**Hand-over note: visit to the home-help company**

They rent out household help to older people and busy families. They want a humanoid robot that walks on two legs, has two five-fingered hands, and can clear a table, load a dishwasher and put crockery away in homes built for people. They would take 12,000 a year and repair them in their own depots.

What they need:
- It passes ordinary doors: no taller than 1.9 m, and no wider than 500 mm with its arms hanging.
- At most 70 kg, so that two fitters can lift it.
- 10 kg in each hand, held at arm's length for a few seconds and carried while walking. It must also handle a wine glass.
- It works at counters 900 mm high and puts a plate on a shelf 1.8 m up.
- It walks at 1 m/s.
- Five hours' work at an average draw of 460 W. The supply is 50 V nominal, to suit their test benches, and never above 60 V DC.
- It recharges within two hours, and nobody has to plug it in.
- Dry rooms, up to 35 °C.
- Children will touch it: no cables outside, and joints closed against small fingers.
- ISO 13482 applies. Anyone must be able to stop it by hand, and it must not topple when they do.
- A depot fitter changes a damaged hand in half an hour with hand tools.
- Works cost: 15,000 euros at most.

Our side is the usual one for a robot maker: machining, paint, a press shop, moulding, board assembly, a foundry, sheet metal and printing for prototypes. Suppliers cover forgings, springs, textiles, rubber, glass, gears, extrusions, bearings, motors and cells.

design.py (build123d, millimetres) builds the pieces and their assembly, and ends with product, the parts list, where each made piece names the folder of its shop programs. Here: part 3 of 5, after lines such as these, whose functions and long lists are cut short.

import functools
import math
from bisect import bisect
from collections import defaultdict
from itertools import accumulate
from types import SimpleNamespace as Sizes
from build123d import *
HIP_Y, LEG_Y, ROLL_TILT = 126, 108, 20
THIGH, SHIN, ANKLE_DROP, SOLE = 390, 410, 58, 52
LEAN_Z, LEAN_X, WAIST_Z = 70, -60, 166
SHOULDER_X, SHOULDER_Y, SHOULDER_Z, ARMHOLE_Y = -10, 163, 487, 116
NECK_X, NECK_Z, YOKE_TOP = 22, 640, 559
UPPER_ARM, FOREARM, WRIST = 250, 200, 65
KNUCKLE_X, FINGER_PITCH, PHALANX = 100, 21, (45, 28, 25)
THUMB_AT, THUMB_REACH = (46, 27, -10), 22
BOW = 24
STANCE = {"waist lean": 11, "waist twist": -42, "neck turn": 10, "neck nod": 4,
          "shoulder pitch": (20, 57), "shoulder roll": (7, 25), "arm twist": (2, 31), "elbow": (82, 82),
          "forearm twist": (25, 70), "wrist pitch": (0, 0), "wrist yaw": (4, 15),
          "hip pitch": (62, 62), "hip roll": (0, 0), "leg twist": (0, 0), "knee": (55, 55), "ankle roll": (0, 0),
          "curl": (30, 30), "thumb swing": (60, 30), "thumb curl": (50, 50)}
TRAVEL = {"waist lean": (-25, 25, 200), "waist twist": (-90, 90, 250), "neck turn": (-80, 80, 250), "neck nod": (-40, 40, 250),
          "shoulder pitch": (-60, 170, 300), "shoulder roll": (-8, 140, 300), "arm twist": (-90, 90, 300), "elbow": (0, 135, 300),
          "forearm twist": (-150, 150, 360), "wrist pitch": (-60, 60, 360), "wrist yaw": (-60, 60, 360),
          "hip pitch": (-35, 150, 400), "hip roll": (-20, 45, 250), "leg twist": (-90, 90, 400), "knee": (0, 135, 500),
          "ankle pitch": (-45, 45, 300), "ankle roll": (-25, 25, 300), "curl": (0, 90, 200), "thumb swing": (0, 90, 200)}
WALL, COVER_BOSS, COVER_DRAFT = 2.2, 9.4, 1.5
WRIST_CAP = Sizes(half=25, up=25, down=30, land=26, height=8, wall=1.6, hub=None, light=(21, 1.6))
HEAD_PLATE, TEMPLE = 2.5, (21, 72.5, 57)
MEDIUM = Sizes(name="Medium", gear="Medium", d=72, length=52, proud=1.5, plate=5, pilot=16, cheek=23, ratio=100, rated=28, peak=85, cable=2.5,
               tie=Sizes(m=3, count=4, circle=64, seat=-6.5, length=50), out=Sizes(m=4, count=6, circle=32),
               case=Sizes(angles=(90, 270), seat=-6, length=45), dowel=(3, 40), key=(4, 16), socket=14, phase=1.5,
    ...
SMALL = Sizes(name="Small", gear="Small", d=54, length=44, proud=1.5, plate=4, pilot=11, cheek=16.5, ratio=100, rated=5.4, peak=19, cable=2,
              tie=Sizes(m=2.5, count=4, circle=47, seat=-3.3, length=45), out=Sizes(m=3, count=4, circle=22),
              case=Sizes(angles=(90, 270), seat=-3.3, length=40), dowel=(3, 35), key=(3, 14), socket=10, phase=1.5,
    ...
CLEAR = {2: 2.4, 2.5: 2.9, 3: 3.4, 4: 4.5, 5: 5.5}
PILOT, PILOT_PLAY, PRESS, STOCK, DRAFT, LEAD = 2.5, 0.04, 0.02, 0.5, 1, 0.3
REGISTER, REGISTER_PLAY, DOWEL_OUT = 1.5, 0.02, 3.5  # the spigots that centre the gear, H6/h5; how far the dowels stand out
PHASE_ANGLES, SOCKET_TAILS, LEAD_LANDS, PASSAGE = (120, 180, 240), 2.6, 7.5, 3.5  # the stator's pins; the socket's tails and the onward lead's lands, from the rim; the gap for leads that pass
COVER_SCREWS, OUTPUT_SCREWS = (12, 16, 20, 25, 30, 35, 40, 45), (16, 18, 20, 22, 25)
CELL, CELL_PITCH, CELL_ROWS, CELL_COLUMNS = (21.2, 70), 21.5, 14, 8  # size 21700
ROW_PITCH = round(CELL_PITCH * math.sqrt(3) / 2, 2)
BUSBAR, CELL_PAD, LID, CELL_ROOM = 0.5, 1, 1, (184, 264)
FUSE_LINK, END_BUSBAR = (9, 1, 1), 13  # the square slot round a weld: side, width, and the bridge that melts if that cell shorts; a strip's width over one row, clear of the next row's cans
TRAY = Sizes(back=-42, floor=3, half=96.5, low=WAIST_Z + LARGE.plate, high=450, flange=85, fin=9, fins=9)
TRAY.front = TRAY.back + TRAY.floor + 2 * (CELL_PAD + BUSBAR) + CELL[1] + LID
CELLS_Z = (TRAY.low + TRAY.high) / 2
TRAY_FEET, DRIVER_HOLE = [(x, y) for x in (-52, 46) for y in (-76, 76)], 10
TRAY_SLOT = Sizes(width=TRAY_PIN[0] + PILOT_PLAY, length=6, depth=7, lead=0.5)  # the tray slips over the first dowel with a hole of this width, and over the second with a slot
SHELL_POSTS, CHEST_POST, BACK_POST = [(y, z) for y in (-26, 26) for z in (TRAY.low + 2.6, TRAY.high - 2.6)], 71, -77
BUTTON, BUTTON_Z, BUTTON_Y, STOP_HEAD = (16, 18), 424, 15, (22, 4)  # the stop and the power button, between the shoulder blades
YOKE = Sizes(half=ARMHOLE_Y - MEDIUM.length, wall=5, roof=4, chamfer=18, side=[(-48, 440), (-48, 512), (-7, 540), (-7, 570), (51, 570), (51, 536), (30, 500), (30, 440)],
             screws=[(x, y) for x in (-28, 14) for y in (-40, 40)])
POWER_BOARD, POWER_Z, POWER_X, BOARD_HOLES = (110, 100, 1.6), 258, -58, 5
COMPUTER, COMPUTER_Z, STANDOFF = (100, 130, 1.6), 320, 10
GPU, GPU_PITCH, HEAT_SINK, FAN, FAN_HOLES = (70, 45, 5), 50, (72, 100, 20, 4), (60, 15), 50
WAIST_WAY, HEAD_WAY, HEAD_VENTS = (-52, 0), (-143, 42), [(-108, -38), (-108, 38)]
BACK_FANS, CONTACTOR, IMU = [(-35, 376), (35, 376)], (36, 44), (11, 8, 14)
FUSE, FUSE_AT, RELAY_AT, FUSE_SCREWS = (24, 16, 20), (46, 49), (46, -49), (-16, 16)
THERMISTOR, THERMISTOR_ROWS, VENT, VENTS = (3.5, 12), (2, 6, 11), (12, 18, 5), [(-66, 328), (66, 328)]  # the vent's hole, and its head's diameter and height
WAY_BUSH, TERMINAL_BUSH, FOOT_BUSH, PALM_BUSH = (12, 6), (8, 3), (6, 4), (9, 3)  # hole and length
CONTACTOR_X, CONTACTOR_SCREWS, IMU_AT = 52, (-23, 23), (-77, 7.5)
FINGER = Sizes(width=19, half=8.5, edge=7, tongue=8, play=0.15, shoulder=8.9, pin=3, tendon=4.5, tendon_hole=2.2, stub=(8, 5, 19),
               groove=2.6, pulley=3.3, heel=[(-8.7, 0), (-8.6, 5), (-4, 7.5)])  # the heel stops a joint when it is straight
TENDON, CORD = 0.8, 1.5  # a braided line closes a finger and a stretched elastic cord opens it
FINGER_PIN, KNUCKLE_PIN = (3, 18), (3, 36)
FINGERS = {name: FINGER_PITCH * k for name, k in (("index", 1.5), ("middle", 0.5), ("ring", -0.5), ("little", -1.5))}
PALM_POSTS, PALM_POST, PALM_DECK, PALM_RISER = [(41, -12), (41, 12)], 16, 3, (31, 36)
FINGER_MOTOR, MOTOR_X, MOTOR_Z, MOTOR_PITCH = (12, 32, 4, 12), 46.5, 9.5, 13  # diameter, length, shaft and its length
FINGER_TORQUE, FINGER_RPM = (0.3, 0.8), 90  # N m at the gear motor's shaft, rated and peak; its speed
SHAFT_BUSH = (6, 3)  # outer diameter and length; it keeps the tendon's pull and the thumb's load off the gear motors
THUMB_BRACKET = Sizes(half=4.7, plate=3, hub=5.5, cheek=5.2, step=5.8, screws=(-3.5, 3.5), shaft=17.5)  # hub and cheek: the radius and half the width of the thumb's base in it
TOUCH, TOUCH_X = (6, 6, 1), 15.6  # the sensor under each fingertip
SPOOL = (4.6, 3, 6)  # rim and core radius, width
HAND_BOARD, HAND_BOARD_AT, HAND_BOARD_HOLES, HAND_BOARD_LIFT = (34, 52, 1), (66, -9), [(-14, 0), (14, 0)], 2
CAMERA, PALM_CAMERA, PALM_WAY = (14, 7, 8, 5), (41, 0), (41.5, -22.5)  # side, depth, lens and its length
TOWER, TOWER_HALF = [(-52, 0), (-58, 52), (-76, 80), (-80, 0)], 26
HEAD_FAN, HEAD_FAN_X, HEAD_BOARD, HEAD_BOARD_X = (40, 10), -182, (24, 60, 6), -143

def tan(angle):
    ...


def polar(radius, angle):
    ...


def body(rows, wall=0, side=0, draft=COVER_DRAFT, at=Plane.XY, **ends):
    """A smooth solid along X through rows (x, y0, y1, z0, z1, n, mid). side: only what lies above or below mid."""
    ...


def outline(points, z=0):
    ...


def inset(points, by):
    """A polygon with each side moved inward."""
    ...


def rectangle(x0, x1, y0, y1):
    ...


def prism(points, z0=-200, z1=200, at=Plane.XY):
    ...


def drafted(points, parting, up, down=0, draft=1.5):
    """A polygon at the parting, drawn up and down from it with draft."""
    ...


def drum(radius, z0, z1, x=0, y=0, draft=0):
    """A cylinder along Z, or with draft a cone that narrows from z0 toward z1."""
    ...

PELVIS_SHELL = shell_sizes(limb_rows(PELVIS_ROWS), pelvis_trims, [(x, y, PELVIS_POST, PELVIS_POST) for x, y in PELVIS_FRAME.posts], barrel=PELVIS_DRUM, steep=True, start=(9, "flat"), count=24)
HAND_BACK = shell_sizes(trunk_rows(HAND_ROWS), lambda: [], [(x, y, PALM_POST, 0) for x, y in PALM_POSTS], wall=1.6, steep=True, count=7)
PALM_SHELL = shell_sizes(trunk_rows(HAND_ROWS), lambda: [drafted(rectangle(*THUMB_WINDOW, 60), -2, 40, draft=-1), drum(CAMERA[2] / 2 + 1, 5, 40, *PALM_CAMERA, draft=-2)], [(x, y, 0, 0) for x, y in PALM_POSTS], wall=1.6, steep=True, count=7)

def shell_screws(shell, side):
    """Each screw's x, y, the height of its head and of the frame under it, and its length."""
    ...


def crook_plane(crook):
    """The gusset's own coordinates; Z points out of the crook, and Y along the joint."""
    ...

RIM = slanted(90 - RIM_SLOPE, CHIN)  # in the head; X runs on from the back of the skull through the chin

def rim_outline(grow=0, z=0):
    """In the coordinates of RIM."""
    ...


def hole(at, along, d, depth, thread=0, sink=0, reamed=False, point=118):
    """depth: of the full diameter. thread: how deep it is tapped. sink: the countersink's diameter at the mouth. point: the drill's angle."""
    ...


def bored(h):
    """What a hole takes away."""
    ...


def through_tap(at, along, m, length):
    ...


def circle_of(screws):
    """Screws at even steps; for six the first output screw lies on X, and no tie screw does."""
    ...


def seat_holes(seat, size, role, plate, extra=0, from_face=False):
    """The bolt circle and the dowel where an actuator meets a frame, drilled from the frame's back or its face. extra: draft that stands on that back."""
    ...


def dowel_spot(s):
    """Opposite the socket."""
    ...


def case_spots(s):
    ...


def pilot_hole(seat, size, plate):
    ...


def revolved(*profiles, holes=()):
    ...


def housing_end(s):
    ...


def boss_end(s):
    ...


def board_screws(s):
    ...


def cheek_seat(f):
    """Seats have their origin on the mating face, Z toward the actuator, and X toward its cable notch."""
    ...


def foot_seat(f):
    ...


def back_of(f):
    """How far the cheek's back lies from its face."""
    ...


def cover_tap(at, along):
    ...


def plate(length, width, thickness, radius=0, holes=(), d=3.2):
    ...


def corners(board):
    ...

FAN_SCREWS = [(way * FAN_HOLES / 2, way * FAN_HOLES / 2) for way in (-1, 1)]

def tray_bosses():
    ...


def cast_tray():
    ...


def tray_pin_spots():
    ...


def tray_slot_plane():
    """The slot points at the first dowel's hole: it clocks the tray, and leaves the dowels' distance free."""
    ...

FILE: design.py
def tray_holes():
    feet = [hole((y, TRAY.low + 7, x), (0, -1, 0), CLEAR[4], 8, sink=2.24 * 4 + 4) for x, y in TRAY_FEET]
    yoke = [through_tap((y, TRAY.high, x), (0, -1, 0), 4, 7) for x, y in YOKE.screws]
    shells = [cover_tap((y, z, x), (0, 0, way)) for y, z in SHELL_POSTS for x, way in ((CHEST_POST, -1), (BACK_POST, 1))]
    ways = [hole((WAIST_WAY[1], TRAY.low, WAIST_WAY[0]), (0, 1, 0), WAY_BUSH[0], 8), hole((WAIST_WAY[1], TRAY.high, WAIST_WAY[0]), (0, -1, 0), WAY_BUSH[0], 8)]
    ways += [hole((*at, TRAY.back), (0, 0, 1), TERMINAL_BUSH[0], TRAY.floor + 1) for at in pack_terminals()]
    ways += [hole((*at, TRAY.back), (0, 0, 1), VENT[0], TRAY.floor + 1, reamed=True) for at in VENTS]
    ways += [hole((y, TRAY.high, x), (0, -1, 0), DRIVER_HOLE, 8) for x, y in TRAY_FEET]
    feet.append(hole(tray_pin_spots()[0], (0, 1, 0), TRAY_SLOT.width, 8, sink=TRAY_SLOT.width + 2 * TRAY_SLOT.lead, reamed=True))
    yoke += [through_tap((y + dy, TRAY.high, x), (0, -1, 0), 3, 7) for (x, y), screws in (((CONTACTOR_X, 0), CONTACTOR_SCREWS), (FUSE_AT, FUSE_SCREWS), (RELAY_AT, FUSE_SCREWS)) for dy in screws]
    return [*feet, *yoke, *shells, *ways, *(hole((y, z, POWER_X), (0, 0, 1), 3, 9.5, 7.5) for y, z in tray_bosses())]


def make_battery_tray():
    with BuildPart() as tray:
        add(cast_tray())
        add(prism(rectangle(-200, 200, TRAY.low, TRAY.high)), mode=Mode.INTERSECT)
        add([bored(h) for h in tray_holes()], mode=Mode.SUBTRACT)
        with BuildSketch(tray_slot_plane()):
            SlotOverall(TRAY_SLOT.length, TRAY_SLOT.width)
        extrude(amount=TRAY_SLOT.depth, mode=Mode.SUBTRACT)
        chamfer(tray.edges(Select.LAST).group_by(Axis.Y)[0], TRAY_SLOT.lead)
    return tray.part


LID_SIZE = tuple(v + 2.2 for v in CELL_ROOM)
LID_HOLES = [(x, y + COMPUTER_Z - CELLS_Z) for x, y in corners(COMPUTER)]
PAD_SIZE = tuple(v - 1 for v in CELL_ROOM)


def cell_place(row, column):
    return (column - (CELL_COLUMNS - 1) / 2 + (0.25 if row % 2 else -0.25)) * CELL_PITCH, CELLS_Z + (row - (CELL_ROWS - 1) / 2) * ROW_PITCH


def pack_terminals():
    """Where the minus and the plus lead leave the first and the last row."""
    return [(CELL_PITCH * (CELL_COLUMNS - 1) / 2, cell_place(row, 0)[1]) for row in (0, CELL_ROWS - 1)]


def busbar_sizes(rows):
    """A strip over so many rows of cells, and the slots that leave each cell's weld on a narrow bridge. Every cell has its front on such a strip."""
    (side, slot, bridge), length = (v / 2 for v in FUSE_LINK), CELL_COLUMNS * CELL_PITCH
    if rows == 1:
        return length, END_BUSBAR, []
    inner = side - 2 * slot
    half = [(bridge, side), (side, side), (side, -side)], [(inner, -inner), (inner, inner), (bridge, inner)]
    ring = [*half[0], *((-x, y) for x, y in half[0][::-1]), *((-x, y) for x, y in half[1][::-1]), *half[1]]
    spots = [(cell_place(row, column)[0], (row - 0.5) * ROW_PITCH) for row in (0, 1) for column in range(CELL_COLUMNS)]
    return length + 8, ROW_PITCH + END_BUSBAR, [[(round(x + u, 2), round(y - math.copysign(1, y) * v, 2)) for u, v in ring] for x, y in spots]


def busbar(rows):
    length, width, slots = busbar_sizes(rows)
    with BuildPart() as bar:
        with BuildSketch():
            Rectangle(length, width)
            for slot in slots:
                add(Face(outline(slot)), mode=Mode.SUBTRACT)
        extrude(amount=BUSBAR)
    return bar.part


def rear_pad_holes():
    return [(x, y - CELLS_Z) for x, y in (*pack_terminals(), *VENTS)]


def pack_vent():
    """Its flange lies on z = 0."""
    hole_d, head, tall = VENT
    return revolved([(hole_d / 2 - 1, -TRAY.floor), (hole_d / 2 + PRESS, -TRAY.floor), (hole_d / 2 + PRESS, 0), (head / 2, 0), (head / 2, tall), (0, tall), (0, tall - 2), (hole_d / 2 - 1, tall - 2)])


def cell():
    return revolved([(0, 0), (CELL[0] / 2, 0), (CELL[0] / 2, CELL[1] - 0.6), (7, CELL[1] - 0.6), (7, CELL[1]), (0, CELL[1])])


def heat_sink_section():
    width, _, tall, base = HEAT_SINK
    fins = [(y, 6 if abs(y) == FAN_HOLES / 2 else 2) for y in (-35, -25, -15, -5, 5, 15, 25, 35)]
    comb = [point for y, thick in fins for point in ((y - thick / 2, base), (y - thick / 2, tall), (y + thick / 2, tall), (y + thick / 2, base))]
    return [(width / 2, 0), (-width / 2, 0), *comb[1:-1]]


def heat_sink_holes():
    return [hole((x, y, HEAT_SINK[2]), (0, 0, -1), 3, 9.5, 7.5) for x, y in FAN_SCREWS]


def make_heat_sink():
    with BuildPart() as sink:
        with BuildSketch(Plane.XZ):
            Polygon(*heat_sink_section()[::-1], align=None)
        extrude(amount=HEAT_SINK[1] / 2, both=True)
        add([bored(h) for h in heat_sink_holes()], mode=Mode.SUBTRACT)
    return sink.part


def fan(size, thickness, holes):
    with BuildPart() as part:
        with BuildSketch():
            RectangleRounded(size, size, 4)
            Circle(size / 2 - 2, mode=Mode.SUBTRACT)
            Circle(size / 5)
            with PolarLocations(size * 0.33, 7):
                Rectangle(size * 0.34, 2)
            with GridLocations(holes, holes, 2, 2):
                Circle(1.7, mode=Mode.SUBTRACT)
        extrude(amount=thickness)
    return part.part


def shoulder_seat(hand):
    return Plane((SHOULDER_X, hand * YOKE.half, SHOULDER_Z), x_dir=(-1, 0, 0), z_dir=(0, hand, 0))


NECK_SEAT = Plane((NECK_X, 0, YOKE_TOP), x_dir=(-1, 0, 0), z_dir=(0, 0, 1))
YOKE_DRAFT = 51 * tan(DRAFT)


def yoke_ring(grow, wall=0, roof=0):
    """The yoke's outline seen from the front."""
    y, low, top, cut = YOKE.half - wall + grow, TRAY.high + wall - grow, YOKE_TOP - roof + grow, YOKE.chamfer - wall * 0.5
    return [(-y, low), (y, low), (y, top - cut), (y - cut, top), (cut - y, top), (-y, top - cut)]


def cast_yoke():
    with BuildPart() as casting:
        add(Plane.YZ.location * drafted(yoke_ring(STOCK + YOKE_DRAFT), 0, 52, 52, DRAFT))
        add(Plane.YZ.location * drafted(yoke_ring(-YOKE_DRAFT, YOKE.wall, YOKE.roof), 0, 53, 53, -DRAFT), mode=Mode.SUBTRACT)
        add(prism(YOKE.side, at=Plane.XZ), mode=Mode.INTERSECT)
    return casting.part


def yoke_holes():
    seats = [(shoulder_seat(-1), MEDIUM), (shoulder_seat(1), MEDIUM), (NECK_SEAT, SMALL)]
    base = [hole((x, y, TRAY.high + YOKE.wall + 1), (0, 0, -1), CLEAR[4], 7, sink=2.24 * 4 + 2) for x, y in YOKE.screws]
    access = [hole((x, y, YOKE_TOP), (0, 0, -1), 10, 8) for x, y in YOKE.screws if x > 0]
    return [pilot_hole(seat, size, size.plate) for seat, size in seats], [*(h for seat, size in seats for h in seat_holes(seat, size, "rear", size.plate, 1)), *base, *access]


def make_shoulder_yoke():
    with BuildPart() as yoke:
        add(cast_yoke())
        add(prism(rectangle(-99, 99, -YOKE.half, YOKE.half), TRAY.high, YOKE_TOP), mode=Mode.INTERSECT)
        add([bored(h) for holes in yoke_holes() for h in holes], mode=Mode.SUBTRACT)
    return yoke.part


# ---------------------------------------------------------------- head plate, in the coordinates of RIM
HEAD_FOOT_X = round(RIM.to_local_coords(Vector()).X, 2)


def tower(depth=0):
    side = [(x, z - 1 - 3 * bool(depth)) if z == 0 else (x, z) for x, z in inset(TOWER, depth)[1:3]]
    (x0, _), _, _, (x1, _) = inset(TOWER, depth)
    low = -HEAD_PLATE - 1 if depth else -1
    return prism([(x0, low), *side, (x1, low)], at=Plane.XZ) & drafted(rectangle(-99, 0, depth - TOWER_HALF, TOWER_HALF - depth), low, 90)


def head_plate_holes():
    return [(HEAD_FOOT_X + x, y) for x, y in circle_of(SMALL.tie)]


def make_head_plate():
    with BuildPart() as part:
        add([Solid.extrude(Face(rim_outline(0.6, -HEAD_PLATE)), (0, 0, HEAD_PLATE)), tower()])
        add(tower(WALL), mode=Mode.SUBTRACT)
        with BuildSketch():
            with Locations(*head_plate_holes()):
                Circle(CLEAR[SMALL.tie.m] / 2)
            with Locations((HEAD_FAN_X, 0)):
                Circle(HEAD_FAN[0] / 2 - 3)
            with Locations(HEAD_WAY):
                Circle(5)
            with Locations(*HEAD_VENTS):
                SlotOverall(40, 10)
        extrude(amount=-HEAD_PLATE, mode=Mode.SUBTRACT)
    return part.part


def camera():
    side, deep, lens, long = CAMERA
    with BuildPart() as part:
        Box(side, side, deep, align=(Align.CENTER, Align.CENTER, Align.MIN))
        add(drum(lens / 2, deep, deep + long))
    return part.part


# ---------------------------------------------------------------- hand; X runs to the fingertips, Y toward the thumb of a right hand, Z out of its back
def finger_bar(x0, x1, grow=0):
    with BuildSketch() as cross:
        RectangleRounded(FINGER.width + 2 * grow, 2 * (FINGER.half + grow), FINGER.edge)
    return Solid.extrude(Plane.YZ.offset(x0).location * cross.sketch.face(), (x1 - x0, 0, 0))


def knuckle(x0, x1, rounds):
    """The side outline of a finger link, round about the pivots named."""
    with BuildSketch() as side:
        with Locations(((x0 + x1) / 2, 0)):
            Rectangle(x1 - x0, 2 * FINGER.half + 0.02)
        with Locations(*((x, 0) for x in rounds)):
            Circle(FINGER.half + 0.01)
    return Solid.extrude(Plane.XZ.offset(-60).location * side.sketch.face(), (0, -120, 0))


def block(x0, x1, y0, y1):
    return drafted(rectangle(x0, x1, y0, y1), 0, FINGER.half + 1, FINGER.half + 1, DRAFT)


def fork(pivot, y=0):
    slot = FINGER.tongue / 2 + FINGER.play
    return [block(pivot - FINGER.shoulder - 1, pivot + 10, y + way * slot, y + way * 11) for way in (1, -1)]


def cored(x0, x1, y, half, top):
    """A pocket from the palm's side."""
    return drafted(rectangle(x0, x1, y - half, y + half), -FINGER.half - 1, FINGER.half + 1 + top, 0, 2)


def pad_pocket(k, grow=0):
    return cored(FINGER.shoulder + 2.2 - grow, PHALANX[k] - FINGER.shoulder - 2.2 + grow, 0, 6.5 + grow, 6.4)


def tendon_groove():
    """The tendon spans it freely as the joint bends, and the cord runs over the pulley that is left round the pin."""
    groove = drafted(rectangle(-12, FINGER.half, -FINGER.groove / 2, FINGER.groove / 2), 0, 10, 10, -DRAFT)
    return groove - Plane.XZ.location * drum(FINGER.pulley, -5, 5)


def tendon_pull(angle):
    """How much tendon a joint takes in as it bends from straight."""
    span = lambda turn: (Vector(FINGER.half, -FINGER.tendon).rotate(Axis.Z, -turn) - Vector(-FINGER.shoulder, -FINGER.tendon)).length
    return span(0) - span(angle)


def cast_phalanx(k):
    length, last = PHALANX[k], k == 2
    end = FINGER.shoulder + 3 if last else length - FINGER.shoulder
    with BuildPart() as casting:
        add([block(-10, FINGER.shoulder + 1, -FINGER.tongue / 2, FINGER.tongue / 2), block(FINGER.shoulder, end, -11, 11), *([] if last else fork(length))])
        add(finger_bar(-20, 60), mode=Mode.INTERSECT)
        add(knuckle(0, length, [0, length]) + prism([(0, 0), *FINGER.heel], at=Plane.XZ), mode=Mode.INTERSECT)
        add(tendon_groove(), mode=Mode.SUBTRACT)
        if last:
            wide, thick, reach = FINGER.stub
            add(drafted(rectangle(end - 1, reach, -wide / 2, wide / 2), 0, thick / 2, thick / 2, DRAFT))
        else:
            add(pad_pocket(k), mode=Mode.SUBTRACT)
    return casting.part


def pin_hole(x, half, d):
    return hole((x, -half, 0), (0, 1, 0), d, 2 * half + 0.5, sink=round(d + 2 * LEAD, 1), reamed=True)


def tendon_holes(x, way, depth, y=0):
    """The channels of the tendon and the cord; their mouths are chamfered, and rounded in the tumbler."""
    return [hole((x, y, z), (way, 0, 0), FINGER.tendon_hole, depth, sink=FINGER.tendon_hole + 2 * LEAD) for z in (-FINGER.tendon, FINGER.tendon)]


def phalanx_holes(k):
    length = PHALANX[k]
    holes = [pin_hole(0, FINGER.tongue / 2, FINGER.pin + 0.05), *tendon_holes(FINGER.half, 1, 4)]
    return holes if k == 2 else [*holes, pin_hole(length, FINGER.width / 2, FINGER.pin - PRESS), *tendon_holes(length - FINGER.shoulder, -1, 8)]


def phalanx(k):
    with BuildPart() as part:
        add(cast_phalanx(k))
        add([bored(h) for h in phalanx_holes(k)], mode=Mode.SUBTRACT)
    return part.part


def finger_pad(k):
    with BuildPart() as pad:
        add(pad_pocket(k, -0.05))
        add(finger_bar(0, 60, 0.6), mode=Mode.INTERSECT)
        add(drum(99, -FINGER.tendon - 1.3, 20), mode=Mode.SUBTRACT)
    return pad.part


def fingertip_body():
    start, wide, half = FINGER.shoulder + 3, FINGER.width / 2, FINGER.half
    rows = [(start, -wide, wide, -half, half, 2.6, 0), (start + 3, 0.1 - wide, wide - 0.1, 0.1 - half, half - 0.1, 2.5, 0), (PHALANX[2] + 3, 0.6 - wide, wide - 0.6, 0.5 - half, half - 0.9, 2.3, 0)]
    return body(rows, draft=0, end=(9, "dome"), count=14)


def fingertip_socket():
    wide, thick, reach = FINGER.stub
    return prism(rectangle(0, reach + 0.1, -wide / 2 - 0.05, wide / 2 + 0.05), -thick / 2 - TOUCH[2], thick / 2 + 0.05)


def make_fingertip():
    with BuildPart() as tip:
        add(fingertip_body())
        add(fingertip_socket(), mode=Mode.SUBTRACT)
    return tip.part


def thumb_base_cores():
    return [cored(THUMB_BRACKET.step + 1.6, THUMB_REACH - FINGER.shoulder - 2.2, 0, 4.5, 6.4), drum(1.8, -THUMB_BRACKET.cheek - 0.5, THUMB_BRACKET.cheek + 0.5, draft=DRAFT)]


def cast_thumb_base():
    """X runs outward from the swing axis, which is Z."""
    b = THUMB_BRACKET
    flank = [(0, 0.1 - b.hub), (b.hub, -6.4), (10, -11), (40, -11)]
    with BuildPart() as casting:
        add([block(-7, THUMB_REACH - FINGER.shoulder, -11, 11), *fork(THUMB_REACH)])
        add(finger_bar(-20, 60), mode=Mode.INTERSECT)
        add(knuckle(-20, THUMB_REACH, [THUMB_REACH]), mode=Mode.INTERSECT)
        add(drum(b.hub, 0, 10, draft=DRAFT).fuse(drum(b.hub, 0, -10, draft=DRAFT), drafted([*flank, *((x, -y) for x, y in flank[::-1])], 0, 10, 10, DRAFT)), mode=Mode.INTERSECT)
        add([drafted(rectangle(-20, b.step, -20, 20), way * b.cheek, 5 * (way > 0), 5 * (way < 0), -DRAFT) for way in (1, -1)], mode=Mode.SUBTRACT)
        add(thumb_base_cores(), mode=Mode.SUBTRACT)
    return casting.part


def thumb_base_holes():
    """The tendon's liner ends in the pocket, and the cord is knotted there."""
    cheek = THUMB_BRACKET.cheek
    return [hole((0, 0, cheek), (0, 0, -1), FINGER_MOTOR[2], 2 * cheek + 0.5, reamed=True), pin_hole(THUMB_REACH, FINGER.width / 2, FINGER.pin - PRESS), *tendon_holes(THUMB_REACH - FINGER.shoulder, -1, 3)]


def cast_thumb_bracket():
    """It hangs under the palm's deck, z = 0, and carries the thumb's shaft, along X, on both sides of the thumb."""
    b, outer, low = THUMB_BRACKET, FINGER.half + 0.2, THUMB_AT[2]
    with BuildPart() as casting:
        add(drafted(rectangle(-outer, outer, -b.half - 0.1, b.half + 0.1), 0, 0, b.half - low, DRAFT * 0.6))
        add(drum(b.half, -20, 20, 0, low).moved(Plane.YZ.location) + prism(rectangle(-20, 20, -20, 20), low, 1), mode=Mode.INTERSECT)
        add(drafted(rectangle(-b.cheek - 0.2, b.cheek + 0.2, -20, 20), -b.plate, 0, 20, -DRAFT * 0.6), mode=Mode.SUBTRACT)
    return casting.part


def thumb_bracket_holes():
    outer = FINGER.half + 0.2
    return [hole((-outer, 0, THUMB_AT[2]), (1, 0, 0), SHAFT_BUSH[0] - PRESS, 2 * outer + 0.5, reamed=True), *(through_tap((x, 0, 0), (0, 0, -1), 3, THUMB_BRACKET.plate) for x in THUMB_BRACKET.screws)]


def make_thumb_bracket():
    with BuildPart() as part:
        add(cast_thumb_bracket())
        add([bored(h) for h in thumb_bracket_holes()], mode=Mode.SUBTRACT)
    return part.part


def make_thumb_base():
    with BuildPart() as part:
        add(cast_thumb_base())
        add([bored(h) for h in thumb_base_holes()], mode=Mode.SUBTRACT)
    return part.part


PALM_SEAT = Plane((0, 0, SMALL.length / 2), x_dir=(0, -1, 0), z_dir=(0, 0, -1))
PALM_HALF = 1.5 * FINGER_PITCH + FINGER.width / 2
MOTOR_YS = [k * MOTOR_PITCH for k in (2, 1, -1, -2, 0)]  # of the four fingers and the thumb
TENDON_X = MOTOR_X + FINGER_MOTOR[1] + 6
THUMB_MOTOR_X = THUMB_AT[0] + FINGER.half + 0.5


def under_palm_tab():
    """The side outline of what the lower die fills."""
    return [(-60, -60), (-60, SMALL.length / 2), (PALM_RISER[0], SMALL.length / 2), (PALM_RISER[0] + 0.6, 0), (150, 0), (150, -60)]


def hand_board_screws():
    return [(HAND_BOARD_AT[0] + x, HAND_BOARD_AT[1] + y) for x, y in HAND_BOARD_HOLES]


def knuckle_cores():
    return [cored(KNUCKLE_X - 7, KNUCKLE_X + 4.5, k * FINGER_PITCH, 2.6, 4) for k in (-1, 0, 1)]


def cast_palm_frame():
    tab, top, bar, (rear, front) = WRIST_CAP.half + 1, WRIST_CAP.land, KNUCKLE_X - FINGER.shoulder, PALM_RISER
    _, thumb_y, thumb_z = THUMB_AT
    slots = [y + way * (FINGER.tongue / 2 + FINGER.play) for y in sorted(FINGERS.values()) for way in (-1, 1)]
    ears = list(zip([-PALM_HALF, *slots[1::2]], [*slots[::2], PALM_HALF]))
    with BuildPart() as casting:
        add([drum(tab, 0, top, draft=DRAFT), drafted([(5, 0.6 - tab), (21, -21), (rear, -15), (front, -15), (front, 15), (rear, 15), (21, 21), (5, tab - 0.6)], 0, top, 0, DRAFT)])
        add([prism(under_palm_tab(), at=Plane.XZ), drafted(rectangle(0, front + 2, -2.2, 2.2), top + 0.1, 0, 2.4, 3)], mode=Mode.SUBTRACT)
        add(drafted([(rear + 1, -27), (48, -36), (bar - 1, -39), (bar - 1, 39), (48, 36), (rear + 1, 27)], 0, PALM_DECK, 0, DRAFT))
        add([solid & knuckle(bar - 9, KNUCKLE_X, [KNUCKLE_X]) for solid in (block(bar - 4, bar, -PALM_HALF, PALM_HALF), *(block(bar - 1, KNUCKLE_X + 10, y0, y1) for y0, y1 in ears))])
        add([drafted(rectangle(54, 70, -34, 34), 0, MOTOR_Z - 2, 0, 2), drafted(rectangle(THUMB_MOTOR_X + 6, THUMB_MOTOR_X + 22, thumb_y - 7.5, thumb_y + 7.5), 0, 0, -thumb_z - 2, 2)])
        add([Plane.YZ.location * drum(FINGER_MOTOR[0] / 2 + 0.05, 50, 80, y, z) for y, z in [*((y, MOTOR_Z) for y in MOTOR_YS), (thumb_y, thumb_z)]], mode=Mode.SUBTRACT)
        add([*(drum(4, 0, PALM_POST, x, y, DRAFT) for x, y in PALM_POSTS), *(drum(2.6, 1, -HAND_BOARD_LIFT, x, y, 2) for x, y in hand_board_screws())])
        add([drafted(rectangle(front - 2, x, y - 2, y + 2), 0, PALM_POST - 1, 0, DRAFT) for x, y in PALM_POSTS])
        add([*knuckle_cores(), *(Plane.YZ.location * drum(SHAFT_BUSH[0] / 2 + 0.05, bar - 5, bar - 0.3, y, MOTOR_Z) for y in MOTOR_YS)], mode=Mode.SUBTRACT)
    return casting.part


def palm_holes():
    """The knuckle pins' holes meet in the middle core, so that each pin is driven out from the other side."""
    pin = [hole((KNUCKLE_X, way * PALM_HALF, 0), (0, -way, 0), FINGER.pin - PRESS, PALM_HALF - 2, sink=FINGER.pin + 2 * LEAD, reamed=True) for way in (1, -1)]
    ways = [hole((TENDON_X, y, PALM_DECK), (0, 0, -1), 3, 4) for y in MOTOR_YS] + [hole((*PALM_WAY, PALM_DECK), (0, 0, -1), PALM_BUSH[0], 4)]
    ways += [h for y in FINGERS.values() for h in tendon_holes(KNUCKLE_X - FINGER.shoulder, -1, 5, y)]
    posts = [through_tap((x, y, PALM_POST), (0, 0, -1), 3, PALM_POST) for x, y in PALM_POSTS]
    posts += [hole((THUMB_AT[0] + x, THUMB_AT[1], PALM_DECK), (0, 0, -1), CLEAR[3], PALM_DECK + 1, sink=2.24 * 3) for x in THUMB_BRACKET.screws]
    posts += [through_tap((x, y, -HAND_BOARD_LIFT), (0, 0, 1), 2, HAND_BOARD_LIFT + PALM_DECK) for x, y in hand_board_screws()]
    return [pilot_hole(PALM_SEAT, SMALL, SMALL.plate), *pin], [*seat_holes(PALM_SEAT, SMALL, "output", SMALL.plate), *posts, *ways]


def palm_frame(hand):
    with BuildPart() as frame:
        add(cast_palm_frame())
        add([bored(h) for holes in palm_holes() for h in holes], mode=Mode.SUBTRACT)
        if hand < 0:
            mirror(about=Plane.XZ, mode=Mode.REPLACE)
    return frame.part


def spool_profile():
    (rim, core, width), bore = SPOOL, FINGER_MOTOR[2] / 2
    return [(bore, 0), (rim, 0), (rim, 1), (core, 1), (core, width - 1), (rim, width - 1), (rim, width), (bore, width)]


def spool_hole():
    """The tendon is knotted behind it."""
    return hole((0, -SPOOL[1] - 0.6, SPOOL[2]), (0, 0, -1), 0.8, 1.5)


def gear_motor():
    d, length, shaft, _ = FINGER_MOTOR
    return revolved([(0, -length), (d / 2, -length), (d / 2, 0), (shaft / 2 + 0.05, 0), (shaft / 2 + 0.05, -6), (0, -6)])


def gear_motor_shaft(length):
    """What it drives is bonded with retaining compound: its bearings bear no pressing."""
    shaft = FINGER_MOTOR[2] - PILOT_PLAY
    return revolved([(0, -5.95), (shaft / 2, -5.95), (shaft / 2, length - LEAD), (shaft / 2 - LEAD, length), (0, length)])


def contactor():
    d, tall = CONTACTOR
    with BuildPart() as part:
        add(plate(2 * CONTACTOR_SCREWS[1] + 10, 12, 3, 5, [(y, 0) for y in CONTACTOR_SCREWS], CLEAR[3]))
        add([drum(d / 2, 0, tall - 8), *(drum(3, tall - 8, tall, x) for x in (-9, 9))])
    return part.part


def flanged_box():
    """The main fuse's holder, and the charging relay."""
    length, width, tall = FUSE
    with BuildPart() as part:
        add(plate(2 * FUSE_SCREWS[1] + 8, width, 3, 4, [(y, 0) for y in FUSE_SCREWS], CLEAR[3]))
        add(plate(length, width, tall, 2))
    return part.part


def button(head, proud):
    d, length = BUTTON
    return revolved([(0, -proud), (head / 2 - 1, -proud), (head / 2, 1 - proud), (head / 2, 0), (d / 2, 0), (d / 2, length), (0, length)])


# ---------------------------------------------------------------- axes
FORWARD, LEFT, UP = Vector(1, 0, 0), Vector(0, 1, 0), Vector(0, 0, 1)
SIDES = (("right", -1), ("left", 1))
ROLL_AXIS = Vector(polar(1, ROLL_TILT)[0], 0, -polar(1, ROLL_TILT)[1])
LIMB = Plane((0, 0, 0), x_dir=-UP, z_dir=-LEFT)  # shells and the shin: X runs down the limb, Y forward
THUMB_SHARE = 0.5  # the thumb's outer joints bend so much of what its first does
AXES, POSE, RANGE, LINK = {}, {}, {}, {"pelvis": Rot(0, BOW, 0)}


def axis(joint, kind, parent, child, origin, along, angle):
    """origin: the child's coordinates in the parent's when the angle is 0."""
    AXES[joint], POSE[joint], RANGE[joint] = (parent, child, Vector(along)), angle, TRAVEL[kind]
    origin = origin.location if isinstance(origin, Plane) else Pos(origin)
    LINK[child] = LINK[parent] * origin * Location((0, 0, 0), tuple(along), angle)


def palm_plane(s):
    return Plane((0, 0, 0), x_dir=-UP, z_dir=LEFT * s)


def lay_axes():
    for joint, *rest in (("waist lean", "pelvis", "spine", UP * LEAN_Z, FORWARD), ("waist twist", "spine", "torso", UP * -LEAN_Z, UP),
                         ("neck turn", "torso", "neck", (NECK_X, 0, NECK_Z), UP), ("neck nod", "neck", "head", (0, 0, 0), LEFT)):
        axis(joint, joint, *rest, STANCE[joint])
    for side, s in SIDES:
        stance = {kind: angle[s > 0] for kind, angle in STANCE.items() if isinstance(angle, tuple)}
        stance["ankle pitch"] = stance["knee"] - stance["hip pitch"] + BOW
        for kind, parent, child, origin, along in (
                ("shoulder pitch", "torso", "shoulder", (SHOULDER_X, s * SHOULDER_Y, SHOULDER_Z), -LEFT), ("shoulder roll", "shoulder", "deltoid", (0, 0, 0), FORWARD * s),
                ("arm twist", "deltoid", "upper arm", UP * -UPPER_ARM, UP * -s), ("elbow", "upper arm", "forearm root", (0, 0, 0), -LEFT),
                ("forearm twist", "forearm root", "forearm", UP * -FOREARM, UP * -s), ("wrist pitch", "forearm", "wrist", (0, 0, 0), FORWARD * -s),
                ("wrist yaw", "wrist", "hand", UP * -WRIST, LEFT),
                ("hip pitch", "pelvis", "hip", LEFT * s * HIP_Y, -LEFT), ("hip roll", "hip", "seat", (0, 0, 0), ROLL_AXIS * s),
                ("leg twist", "seat", "thigh", (0, s * (LEG_Y - HIP_Y), -THIGH), UP * s), ("knee", "thigh", "shin", (0, 0, 0), LEFT),
                ("ankle pitch", "shin", "ankle", UP * -SHIN, -LEFT), ("ankle roll", "ankle", "foot", UP * -ANKLE_DROP, FORWARD * s)):
            axis(f"{side} {kind}", kind, parent if parent in LINK else f"{side} {parent}", f"{side} {child}", origin, along, stance[kind])
        palm, (x, y, z) = palm_plane(s).location, THUMB_AT
        axis(f"{side} thumb swing", "thumb swing", f"{side} hand", f"{side} thumb base", Plane(palm * Plane((x, -s * y, z), x_dir=LEFT * -s, z_dir=-FORWARD).location), UP * -s, stance["thumb swing"])
        roots = {name: (f"{side} hand", Plane(palm * Pos(KNUCKLE_X, -s * y))) for name, y in FINGERS.items()} | {"thumb": (f"{side} thumb base", FORWARD * THUMB_REACH)}
        for name, (parent, origin) in roots.items():
            for k, length in enumerate(PHALANX):
                angle = stance["thumb curl"] * (THUMB_SHARE if k else 1) if name == "thumb" else stance["curl"]
                axis(f"{side} {name} {k + 1}", "curl", parent, child := f"{side} {name} phalanx {k + 1}", origin, LEFT, angle)
                parent, origin = child, FORWARD * length
    lift = Pos(0, 0, SOLE - LINK["right foot"].position.Z)
    LINK.update({body: lift * place for body, place in LINK.items()})


# ---------------------------------------------------------------- lists of the product
PLACES, BODIES = defaultdict(list), defaultdict(list, pelvis=[])
JOINS, JOINTS, COUPLES, DRIVES, LOOPS, CABLES, SLINGS, ORDER = ([] for _ in range(8))


def point(place, local=(0, 0, 0)):
    return [round(v, 3) for v in (place * Pos(local)).position]


def direction(place, local):
    return [round(v, 6) for v in (place * Pos(Vector(local).normalized())).position - place.position]


def on(body, plane=Plane.XY):
    return LINK[body] * plane.location


def put(piece, body, place, **joins):
    """A copy of a piece on a body. joins: how it is fixed, and to which copy."""
    PLACES[piece].append(place)
    BODIES[body].append(copy := f"{piece}-{len(PLACES[piece])}")
    JOINS.extend([copy, other, how] for how, other in joins.items())
    return copy


def step(steps, copies, place, way=UP, travel=60, then=None):
    """The copies come from that way of the place; then: a further move on the way out, or a tuple of them."""
    if then:
        steps.append({"put": copies, "path": [[v * travel for v in direction(place, way)], *(then if isinstance(then, tuple) else [then])]})
    else:
        steps.append({"put": copies, "from": direction(place, way), "travel": travel})


def fit(steps, piece, body, place, way=UP, travel=60, **joins):
    step(steps, [copy := put(piece, body, place, **joins)], place, way, travel)
    return copy


def group(name, steps):
    ORDER.append({"group": name, "steps": steps})
    return [f"@{name}"]


def screw_in(steps, kind, m, length, body, place, spots, z=0, then=None, clear=2):
    """Screws whose heads bear at z of the place and which point to its -Z."""
    step(steps, [put(f"{kind} screw M{m}x{length}", body, place * Pos(x, y, z)) for x, y in spots], place, UP, length + clear, then)


def hinge(joint, at=None):
    parent, child, along = AXES[joint]
    low, high, _ = RANGE[joint]
    JOINTS.append({"name": joint, "type": "hinge", "on": parent, "moves": child, "at": point(at or LINK[child]), "axis": direction(LINK[child], along), "range": [low - POSE[joint], high - POSE[joint]]})


def spindle(name, case, place, axis):
    JOINTS.append({"name": name, "type": "hinge", "on": case, "moves": name, "at": point(place), "axis": axis})


def via(body, place, local, heading):
    return [body, point(place, local), direction(place, heading)]


def bush(steps, size, body, place, wall, then=None):
    step(steps, [put(f"Cable bush {size[0]}x{size[1]}", body, place, press=wall)], place, UP, size[1] + 2, then)


def cable(d, *through, finish="black rubber"):
    CABLES.append({"d": d, "finish": finish, "through": list(through)})


def copies(name, piece):
    return [place * piece for place in PLACES[name]]


FLIP = Rot(180, 0, 0)


# ---------------------------------------------------------------- actuators
def driver(name, s, body, at, kind=None):
    """The rear cover with its board, built aside. Returns the group, and the cover's copy."""
    steps, aside, place = [], [], at * Pos(0, 0, s.board_at) * FLIP
    board = fit(aside, f"{kind or s.name} driver board", body, place)
    fit(aside, f"{s.name} bus socket", body, at, -UP, 10, solder=board)
    lid = fit(steps, f"{s.name} rear cover", body, at)
    step(steps, group(f"{name} board", aside), at, UP, 20)
    screw_in(steps, "Pan", 2, 6, body, at, board_screws(s), s.board_at)
    return group(f"{name} driver", steps), lid


def ball_bearing(steps, bearing, case, rotor_body, place, way, seat, shaft):
    rings = [put(f"Bearing {bearing[0]} outer ring", case, place, glue=seat), put(f"Bearing {bearing[0]} inner ring", rotor_body, place, press=shaft)]
    step(steps, rings, place, way, 80)


def drive_in(steps, size, body, place, way, into):
    """A dowel that stands on the place."""
    fit(steps, f"Pin {size[0]}x{size[1]}", body, place, way, size[1] + 4, press=into)

def actuator(joint, s, seat, output_seat, child_copies, steps, clad=None, then=None, later=None, open_side=None, plate=None):
    """Builds one aside, bolts it to the seat, and bolts the next link to its output.
    clad: fits what goes over it before that. then: the link's way out, once off the pilot. later: the steps in which it is hung.
    open_side: from where the screws reach the inside of that link; with two moves, they leave the countersink sideways. plate: its thickness under their heads."""
    parent, child, along = AXES[joint]
    reverse = joint.endswith("ankle roll")
    case, out = (child, parent) if reverse else (parent, child)
    at, turning, spin, name, aside = seat * Pos(0, 0, s.length), output_seat * FLIP, f"{joint} rotor", s.name, []
    shell = fit(aside, f"{name} housing", case, at)
    shaft = fit(spindle_steps := [], f"{name} rotor shaft", spin, at)
    for z, way in ((s.bearings_at[0] - s.bearing[3], UP), (boss_end(s), -UP)):
        ball_bearing(spindle_steps, s.bearing, case, spin, at * Pos(0, 0, z), way, shell, shaft)
    step(aside, group(f"{joint} shaft", spindle_steps), at, -UP)
    motor = [fit(aside, f"{name} stator", case, at, -UP, glue=shell), fit(aside, f"{name} rotor", spin, at, -UP, press=shaft)]
    fit(aside, f"{name} motor encoder ring", spin, at, -UP, glue=motor[1])
    gear = [put(f"{s.gear} wave generator", spin, at, press=shaft), put(f"{s.gear} flexspline", out, turning), put(f"{s.gear} circular spline", case, at)]
    step(aside, gear, at)
    rings = [put(f"{name} output bearing inner ring", out, turning), put(f"{name} output bearing outer ring", case, at)]
    # Shaft and dowel are pressed into the output bearing on the bench, with a hollow anvil under its inner ring; together they then slide into the gear.
    step(output_steps := [], rings, at)
    tube = fit(output_steps, f"{name} output shaft", out, turning, UP, 70, press=rings[0])
    drive_in(output_steps, s.key, out, turning * Pos(0, -s.out.circle / 2, DOWEL_OUT - s.key[1]), UP, rings[0])
    step(aside, group(f"{joint} output", output_steps), at, UP, 70)
    fit(aside, f"{name} output encoder ring", out, turning, -UP, glue=tube)
    rear, lid = driver(joint, s, case, at)
    step(aside, rear, at, -UP)
    drive_in(aside, s.dowel, case, at * Pos(*dowel_spot(s), -s.length - DOWEL_OUT), -UP, lid)
    screw_in(aside, "Cap", s.tie.m, s.case.length, case, at, case_spots(s), s.case.seat)
    step(steps, group(f"{joint} actuator", aside), at, UP, 4 if then and later is None else 70, then if later is None else None)
    screw_in(steps, "Cap", s.tie.m, s.tie.length, case, at, circle_of(s.tie), s.tie.seat)
    unit = Sizes(size=s, case=case, out=out, at=at, turning=turning, ring=rings[1])
    unit.cover = clad and clad(steps, unit)
    later = steps if later is None else later
    step(later, child_copies, at, UP, 4 if then else 70, then)
    plate = plate or s.plate
    screw_in(later, "Flat", s.out.m, max(n for n in OUTPUT_SCREWS if n <= plate - s.hub_end), out, turning, circle_of(s.out), plate, open_side, -1 if isinstance(open_side, tuple) else 2)
    hinge(joint, at)
    spindle(spin, case, at * Pos(0, 0, s.bearings_at[0]), direction(LINK[child], along))
    COUPLES.append({"follows": spin, "drive": joint, "ratio": s.ratio if reverse else -s.ratio, "between": gear[:2], "unit": True})
    DRIVES.append({"joint": joint, "by": motor, "rated": s.rated, "peak": s.peak, "speed": RANGE[joint][2]})
    return unit


def bonded(piece):
    """A sleeve that is glued round the output bearing."""
    return lambda steps, unit: fit(steps, piece, unit.case, unit.at, glue=unit.ring)


def notch_z(s):
    return (s.floor - s.length + housing_end(s)) / 2


def into_notch(unit):
    s = unit.size
    return [via(unit.case, unit.at, (x, 0, notch_z(s)), -FORWARD) for x in (s.barrel / 2 + 1, s.barrel / 2 - 5.8)]


def past_socket(unit):
    """A lead that leaves the board by the gap beside the socket."""
    s = unit.size
    return [via(unit.case, unit.at, (x, s.socket / 2 + PASSAGE / 2, notch_z(s)), FORWARD) for x in (s.spigot / 2 - 7, s.barrel / 2 + 1)]


def out_of_shaft(unit):
    s = unit.size
    return [via(unit.case, unit.at, (s.spigot / 2 - LEAD_LANDS, 0, notch_z(s)), -FORWARD), via(unit.case, unit.at, (0, 0, s.board_at + 4), UP), via(unit.out, unit.turning, (0, 0, PILOT), UP)]


def harness(f, body, place, before, after, hand=1):
    """The bus from one driver through its hollow shaft, along the frame, to the next driver."""
    d, r = after.size.cable, after.size.d / 2
    if f.cheek[1] == "rear":
        aside, low = math.copysign(9, f.web[0][1] + f.web[-1][1]), f.reach - f.foot_plate - 3 - d
        way = [((low, 0, f.hub * 0.55), -UP)] if not f.posts else [((x, hand * (y + aside), z), -FORWARD) for (x, y), z in zip(f.posts[::-1], (f.hub * 0.7, 6))]
        if f.braces:
            (_, (x0, z0), (x1, z1), _), gap = f.ribs[0][1], polar(f.braces[0][0] + 2, f.notch)
            over = lambda x: z0 + (z1 - z0) * (x - x0) / (x1 - x0) + d / 2 + 0.5
            way = [*(((x, hand * (y + aside), max(over(x), f.hub * 0.7 * (x > f.braces[-1][0]))), -FORWARD) for x, y in f.posts[::-1]), ((gap[0] + 4, hand * gap[1], over(gap[0]) + 1), (-1, 0, -0.5))]
    elif f.flipped:
        way = [((8, 0, f.hub), UP), ((f.reach - 4, 0, f.hub + r + d), FORWARD)]
    elif f.inward:
        way = [((-12, 0, -f.plate - d / 2 - 0.3), -FORWARD), ((f.reach - 4 - d, 20, 4), (0, 1, 1)), ((f.reach + 1, 34, f.hub), FORWARD)]
    else:
        back = lambda x: -back_of(f) / polar(1, f.tilt)[0] - x * tan(f.tilt) - d / 2 - 0.6
        way = [((12, 0, back(12)), (1, 0, -tan(f.tilt))), ((f.reach - 3, hand * f.shift, min(back(f.reach), f.hub - r - d)), FORWARD)]
    cable(d, *out_of_shaft(before), *(via(body, place, *spot) for spot in way), *into_notch(after))


def mirrored(plane, hand):
    flip = lambda v: (v.X, hand * v.Y, v.Z)
    return Plane(flip(plane.origin), x_dir=flip(plane.x_dir), z_dir=flip(plane.z_dir))


def chain(seat, links, steps, limb=None):
    """Actuator after frame, outward. links: joint, actuator, the next link's frame with its sizes, plane and hand, and what clads the actuator.
    limb: all from the second frame on is built aside in its steps, and hung later."""
    units, frames, last = [], {}, None
    for joint, s, piece, f, plane, hand, *clad in links:
        body, hanging = AXES[joint][1], limb and len(units) == 1
        place = on(body, plane)
        seats = [place * mirrored(face(f), hand).location for face in (cheek_seat, foot_seat)][::1 if f.cheek[1] == "output" else -1]
        seats[0] *= Rot(0, 0, 180 * (hand < 0))  # a mirrored frame has its dowel on the other side
        frames[body] = fit(limb.steps, piece, body, place) if hanging else put(piece, body, place)
        how = {"then": [150 * v for v in direction(LINK[body], limb.way)], "later": limb.later} if hanging else {}
        how["plate"] = back_of(f) if f.cheek[1] == "output" else f.foot_plate
        how["open_side"] = f.posts and f.cheek[1] == "rear" and [120 * v for v in direction(place, UP)]
        units.append(actuator(joint, s, seat, seats[0], [f"@{limb.name}" if hanging else frames[body]], steps, *clad, **how))
        if last:
            harness(*last[:3], last[3], units[-1], last[4])
        seat, last, steps = seats[1], (f, body, place, units[-1], hand), limb.steps if hanging else steps
    return Sizes(units=units, frames=frames, seat=seat, last=last)


def run_on(limb, unit):
    """The harness from a chain's last actuator to one more."""
    harness(*limb.last[:4], unit, limb.last[4])


# ---------------------------------------------------------------- covers
def cover(steps, piece, shell, side, body, place, hand=1):
    """A half shell with its screws."""
    copy = fit(steps, piece, body, place, UP * side, 130)
    for x, y, head, _, length in shell_screws(shell, side):
        screw_in(steps, "Black cover" if shell in (PELVIS_SHELL, HAND_BACK, PALM_SHELL) else "Cover", 3, length, body, place * Pos(x, hand * y, side * head) * (FLIP if side < 0 else Pos()), [(0, 0)])
    return copy


def halves(steps, name, shell, body, place):
    return [cover(steps, f"{name} {which} half", shell, side, body, place) for which, side in (("right", 1), ("left", -1))]


def guards(steps, joint, guard, body, shells, s):
    """Returns the place of the outer one, which has the light."""
    outer, inner = (on(body, LIMB) * turn * Pos(0, 0, guard.land) for turn in (Pos(), FLIP)[::-s])
    fit(steps, f"Inner {joint} guard", body, inner, glue=shells[s < 0])
    cap = fit(aside := [], f"Outer {joint} guard", body, outer, glue=shells[s > 0])
    fit(aside, "Joint light", body, outer * Pos(guard.light[0], 0, guard.light[1]), -UP, 10, glue=cap)
    step(steps, group(f"{body} guard", aside), outer)
    return outer


def close_crook(steps, piece, crook, upper, lower, shells):
    copy = fit(steps, piece, lower, on(upper, LIMB) * crook_plane(crook).location, UP, 60)
    JOINS.extend([copy, shell, "glue"] for shell in shells)
    SLINGS.append([copy, lower, upper])


# ---------------------------------------------------------------- hand
def pin(steps, size, body, place, start, into):
    """A dowel along Y of the place, pressed in from the side where it starts."""
    way = -1 if start > 0 else 1
    fit(steps, f"Pin {size[0]}x{size[1]}", body, place * Plane((0, start, 0), x_dir=FORWARD, z_dir=LEFT * way).location, -UP, size[1] + 4, press=into)


def share(name):
    return THUMB_SHARE if name == "thumb" else 1


def finger(steps, side, name):
    """Three phalanges, built aside. Returns their bodies."""
    aside, bodies = [], [f"{side} {name} phalanx {k + 1}" for k in range(3)]
    parts = [fit(aside, "Proximal phalanx", bodies[0], LINK[bodies[0]])]
    for k, piece in ((1, "Middle phalanx"), (2, "Distal phalanx")):
        parts.append(fit(aside, piece, bodies[k], LINK[bodies[k]], FORWARD, 25))
        pin(aside, FINGER_PIN, bodies[k - 1], LINK[bodies[k - 1]] * Pos(PHALANX[k - 1], 0, 0), -FINGER_PIN[1] / 2, parts[k - 1])
    for k, piece in enumerate(("Proximal pad", "Middle pad")):
        fit(aside, piece, bodies[k], LINK[bodies[k]], -UP, 10, glue=parts[k])
    fit(aside, "Touch sensor", bodies[2], LINK[bodies[2]] * Pos(TOUCH_X, 0, -FINGER.stub[1] / 2 - TOUCH[2]), -UP, 10, glue=parts[2])
    fit(aside, "Fingertip", bodies[2], LINK[bodies[2]], FORWARD, 12, glue=parts[2])
    for k in (1, 2, 3):
        hinge(f"{side} {name} {k}")
    # One tendon bends all three joints, which wrap round what they meet; the fixed shares are those of a free finger
    COUPLES.extend({"follows": f"{side} {name} {k}", "drive": f"{side} {name} 1", "ratio": share(name), "cable": True} for k in (2, 3))
    step(steps, group(f"{side} {name}", aside), LINK[bodies[0]], FORWARD, 25)
    return bodies


def hand_motor(steps, piece, body, turning, place, way, frame):
    motor = [put(piece, body, place, glue=frame), put(f"{piece} shaft", turning, place)]
    step(steps, motor, place, way, 25)
    return motor


def string_finger(side, s, name, spool, place, bodies):
    """The tendon runs from the spool to a knot in the last phalanx. The cord is bonded in each link that it passes, and the touch sensor's lead lies beside it."""
    body, palm, base = f"{side} hand", on(f"{side} hand", palm_plane(s)), f"{side} thumb base"
    in_palm = lambda *spots: [via(body, palm, (x, -s * y, z), (u, -s * v, w)) for (x, y, z), (u, v, w) in spots]
    in_base = lambda *spots: [via(base, LINK[base], *spot) for spot in spots]
    # In the palm the tendon slides in a PTFE liner, which keeps the bends drawn here
    hole_y, beside, board = MOTOR_YS[[*FINGERS, "thumb"].index(name)], 0.85, -HAND_BOARD_LIFT - 2
    tendon = [via(spool, place, (1 - SPOOL[1], -SPOOL[1] - TENDON / 2, 5), -FORWARD), *in_palm(((TENDON_X, hole_y, 1), -UP))]
    if name == "thumb":
        (_, y, low), root, pocket = THUMB_AT, THUMB_REACH - FINGER.shoulder, THUMB_BRACKET.step + 3
        round_motor = lambda up: in_palm(((68, y - 8.6, low + up), -FORWARD), ((61 - up, y - 3, low - 7.5), LEFT)) + in_base(((pocket, up, -FINGER.half - 3), UP))
        tendon += in_palm(((TENDON_X - 4, 12, low), (-1, 1, 0))) + round_motor(0) + in_base(((root - 0.5, 0, -FINGER.tendon), FORWARD))
        cord = in_base(*(((root - back, 0, FINGER.tendon), FORWARD) for back in (3, 0.5)))
        lead = in_palm(((HAND_BOARD_AT[0] + 10, 12, board), LEFT)) + round_motor(1.5) + in_base(((root - 0.5, beside, FINGER.tendon), FORWARD))
    else:
        channel = lambda y, z: in_palm(*(((KNUCKLE_X - FINGER.shoulder - back, FINGERS[name] + y, z), FORWARD) for back in (4.6, 0.5)))
        cord, tendon = channel(0, FINGER.tendon), tendon + channel(0, -FINGER.tendon)
        lead = in_palm(((TENDON_X - 4, min(hole_y, 14), board), FORWARD), ((TENDON_X, hole_y + beside, 1), UP)) + channel(-s * beside, FINGER.tendon)
    for k, (link, end) in enumerate(zip(bodies, (PHALANX[0] - FINGER.shoulder, PHALANX[1] - FINGER.shoulder, FINGER.shoulder + 3))):
        bend = POSE[f"{side} {name} {k + 1}"] / 2
        x, z = polar(FINGER.pulley + CORD / 2 + 0.1, 90 + bend)
        for line, y in ((cord, 0), (lead, beside)):
            line.append(via(link, LINK[link], (x, y, z), (z, 0, -x)))
        for line, y, z in ((cord, 0, FINGER.tendon), (lead, beside, FINGER.tendon), (tendon, 0, -FINGER.tendon)):
            line += [via(link, LINK[link], (x, y, z), FORWARD) for x in (FINGER.half + 0.2, end - 0.5)]
    cable(TENDON, *tendon, finish="dark grey plastic")
    cable(CORD, *cord)
    cable(0.4, *lead, via(bodies[2], LINK[bodies[2]], (TOUCH_X - TOUCH[0] / 2, 2, -FINGER.stub[1] / 2 - TOUCH[2] / 2), FORWARD))


def build_hand(side, s):
    """Returns the group, and the frame's copy."""
    steps, body, palm, (x, y, z) = [], f"{side} hand", on(f"{side} hand", palm_plane(s)), THUMB_AT
    frame = fit(steps, f"{side.title()} palm frame", body, palm)
    bush(steps, PALM_BUSH, body, palm * Pos(PALM_WAY[0], -s * PALM_WAY[1], 0) * FLIP, frame)
    board = palm * Pos(HAND_BOARD_AT[0], -s * HAND_BOARD_AT[1], -HAND_BOARD_LIFT) * FLIP
    fit(steps, "Hand board", body, board)
    screw_in(steps, "Pan", 2, 5, body, board, HAND_BOARD_HOLES, HAND_BOARD[2])
    fit(steps, "Camera", body, palm * Pos(PALM_CAMERA) * FLIP, glue=frame)
    cable(1, via(body, palm, (HAND_BOARD_AT[0] - 10, -s * 4, -HAND_BOARD_LIFT - 1), -UP), via(body, palm, (PALM_CAMERA[0] + CAMERA[0] / 2, -s * 4, -6), -FORWARD))
    swing, base = f"{side} thumb swing", f"{side} thumb base"
    place = palm * Plane((THUMB_MOTOR_X, -s * y, z), x_dir=UP, z_dir=-FORWARD).location
    aside, under = [], palm * Pos(x, -s * y, 0)
    bracket = fit(aside, "Thumb bracket", body, under)
    for way in (1, -1):
        fit(aside, "Shaft bush", body, under * Plane((way * (FINGER.half - SHAFT_BUSH[1]), 0, z), z_dir=FORWARD * way).location, UP, 6, press=bracket)
    step(aside, [hub := put("Thumb base", base, LINK[base])], palm, -UP, 20)
    motor = hand_motor(aside, "Thumb gear motor", body, base, place, -UP, frame)
    JOINS.append([hub, motor[1], "glue"])
    step(steps, group(swing, aside), palm, -UP, 25)
    screw_in(steps, "Flat", 3, 6, body, under, [(along, 0) for along in THUMB_BRACKET.screws], PALM_DECK)
    cable(1, via(body, palm, (THUMB_MOTOR_X + 26, -s * (y - FINGER_MOTOR[0] / 2), z), LEFT * s), via(body, palm, (HAND_BOARD_AT[0] + 12, -s * 13, -HAND_BOARD_LIFT - 1), UP))
    hinge(swing)
    DRIVES.append({"joint": swing, "by": motor, "rated": FINGER_TORQUE[0], "peak": FINGER_TORQUE[1], "speed": RANGE[swing][2]})
    for name, motor_y in zip((*FINGERS, "thumb"), MOTOR_YS):
        spool, joint, place = f"{side} {name} spool", f"{side} {name} 1", palm * Plane((MOTOR_X + FINGER_MOTOR[1], -s * motor_y, MOTOR_Z), x_dir=UP, z_dir=FORWARD).location
        aside = []
        motor = hand_motor(aside, "Finger gear motor", body, spool, place, FORWARD, frame)
        fit(aside, "Tendon spool", spool, place * Pos(0, 0, 1), UP, 10, glue=motor[1])
        fit(aside, "Shaft bush", body, place * Pos(0, 0, FINGER_MOTOR[3] - SHAFT_BUSH[1] - 0.3), UP, 10, glue=frame)
        step(steps, group(f"{spool} motor", aside), place, FORWARD, 25)
        if name == "thumb":
            cover(steps, f"{side.title()} palm shell", PALM_SHELL, -1, body, palm, -s)
        bodies = finger(steps, side, name)
        spindle(spool, body, place, direction(place, UP))
        turns = (tendon_pull(90) + 2 * tendon_pull(90 * share(name))) / (SPOOL[1] + TENDON / 2) / math.radians(90)
        COUPLES.append({"follows": spool, "drive": joint, "ratio": round(turns, 1), "cable": True})
        # Each joint gets the tendon's pull on its own arm, here that of the stance; all three bend at that speed together.
        gain = (tendon_pull(POSE[joint] + 0.5) - tendon_pull(POSE[joint] - 0.5)) / math.radians(1) / (SPOOL[1] + TENDON / 2)
        DRIVES.append({"joint": joint, "by": motor, "rated": round(FINGER_TORQUE[0] * gain, 2), "peak": round(FINGER_TORQUE[1] * gain, 2), "speed": round(6 * FINGER_RPM / turns)})
        behind = [via(body, palm, (MOTOR_X - 0.6, -s * across, MOTOR_Z + motor_y / 9), LEFT * s) for across in (motor_y + 5, -17) if motor_y > PALM_WAY[1] or across < -20]
        cable(1, *behind, via(body, palm, (PALM_WAY[0], -s * PALM_WAY[1], 1), -UP), via(body, palm, (HAND_BOARD_AT[0] - 14, -s * PALM_WAY[1], -HAND_BOARD_LIFT - 2), FORWARD))
        string_finger(side, s, name, spool, place, bodies)
    pin(steps, FINGER_PIN, base, LINK[base] * Pos(THUMB_REACH, 0, 0), -FINGER_PIN[1] / 2, hub)
    for way in (1, -1):
        pin(steps, KNUCKLE_PIN, body, palm * Pos(KNUCKLE_X, 0, 0), way * (PALM_HALF - 2), frame)
    return group(body, steps), frame
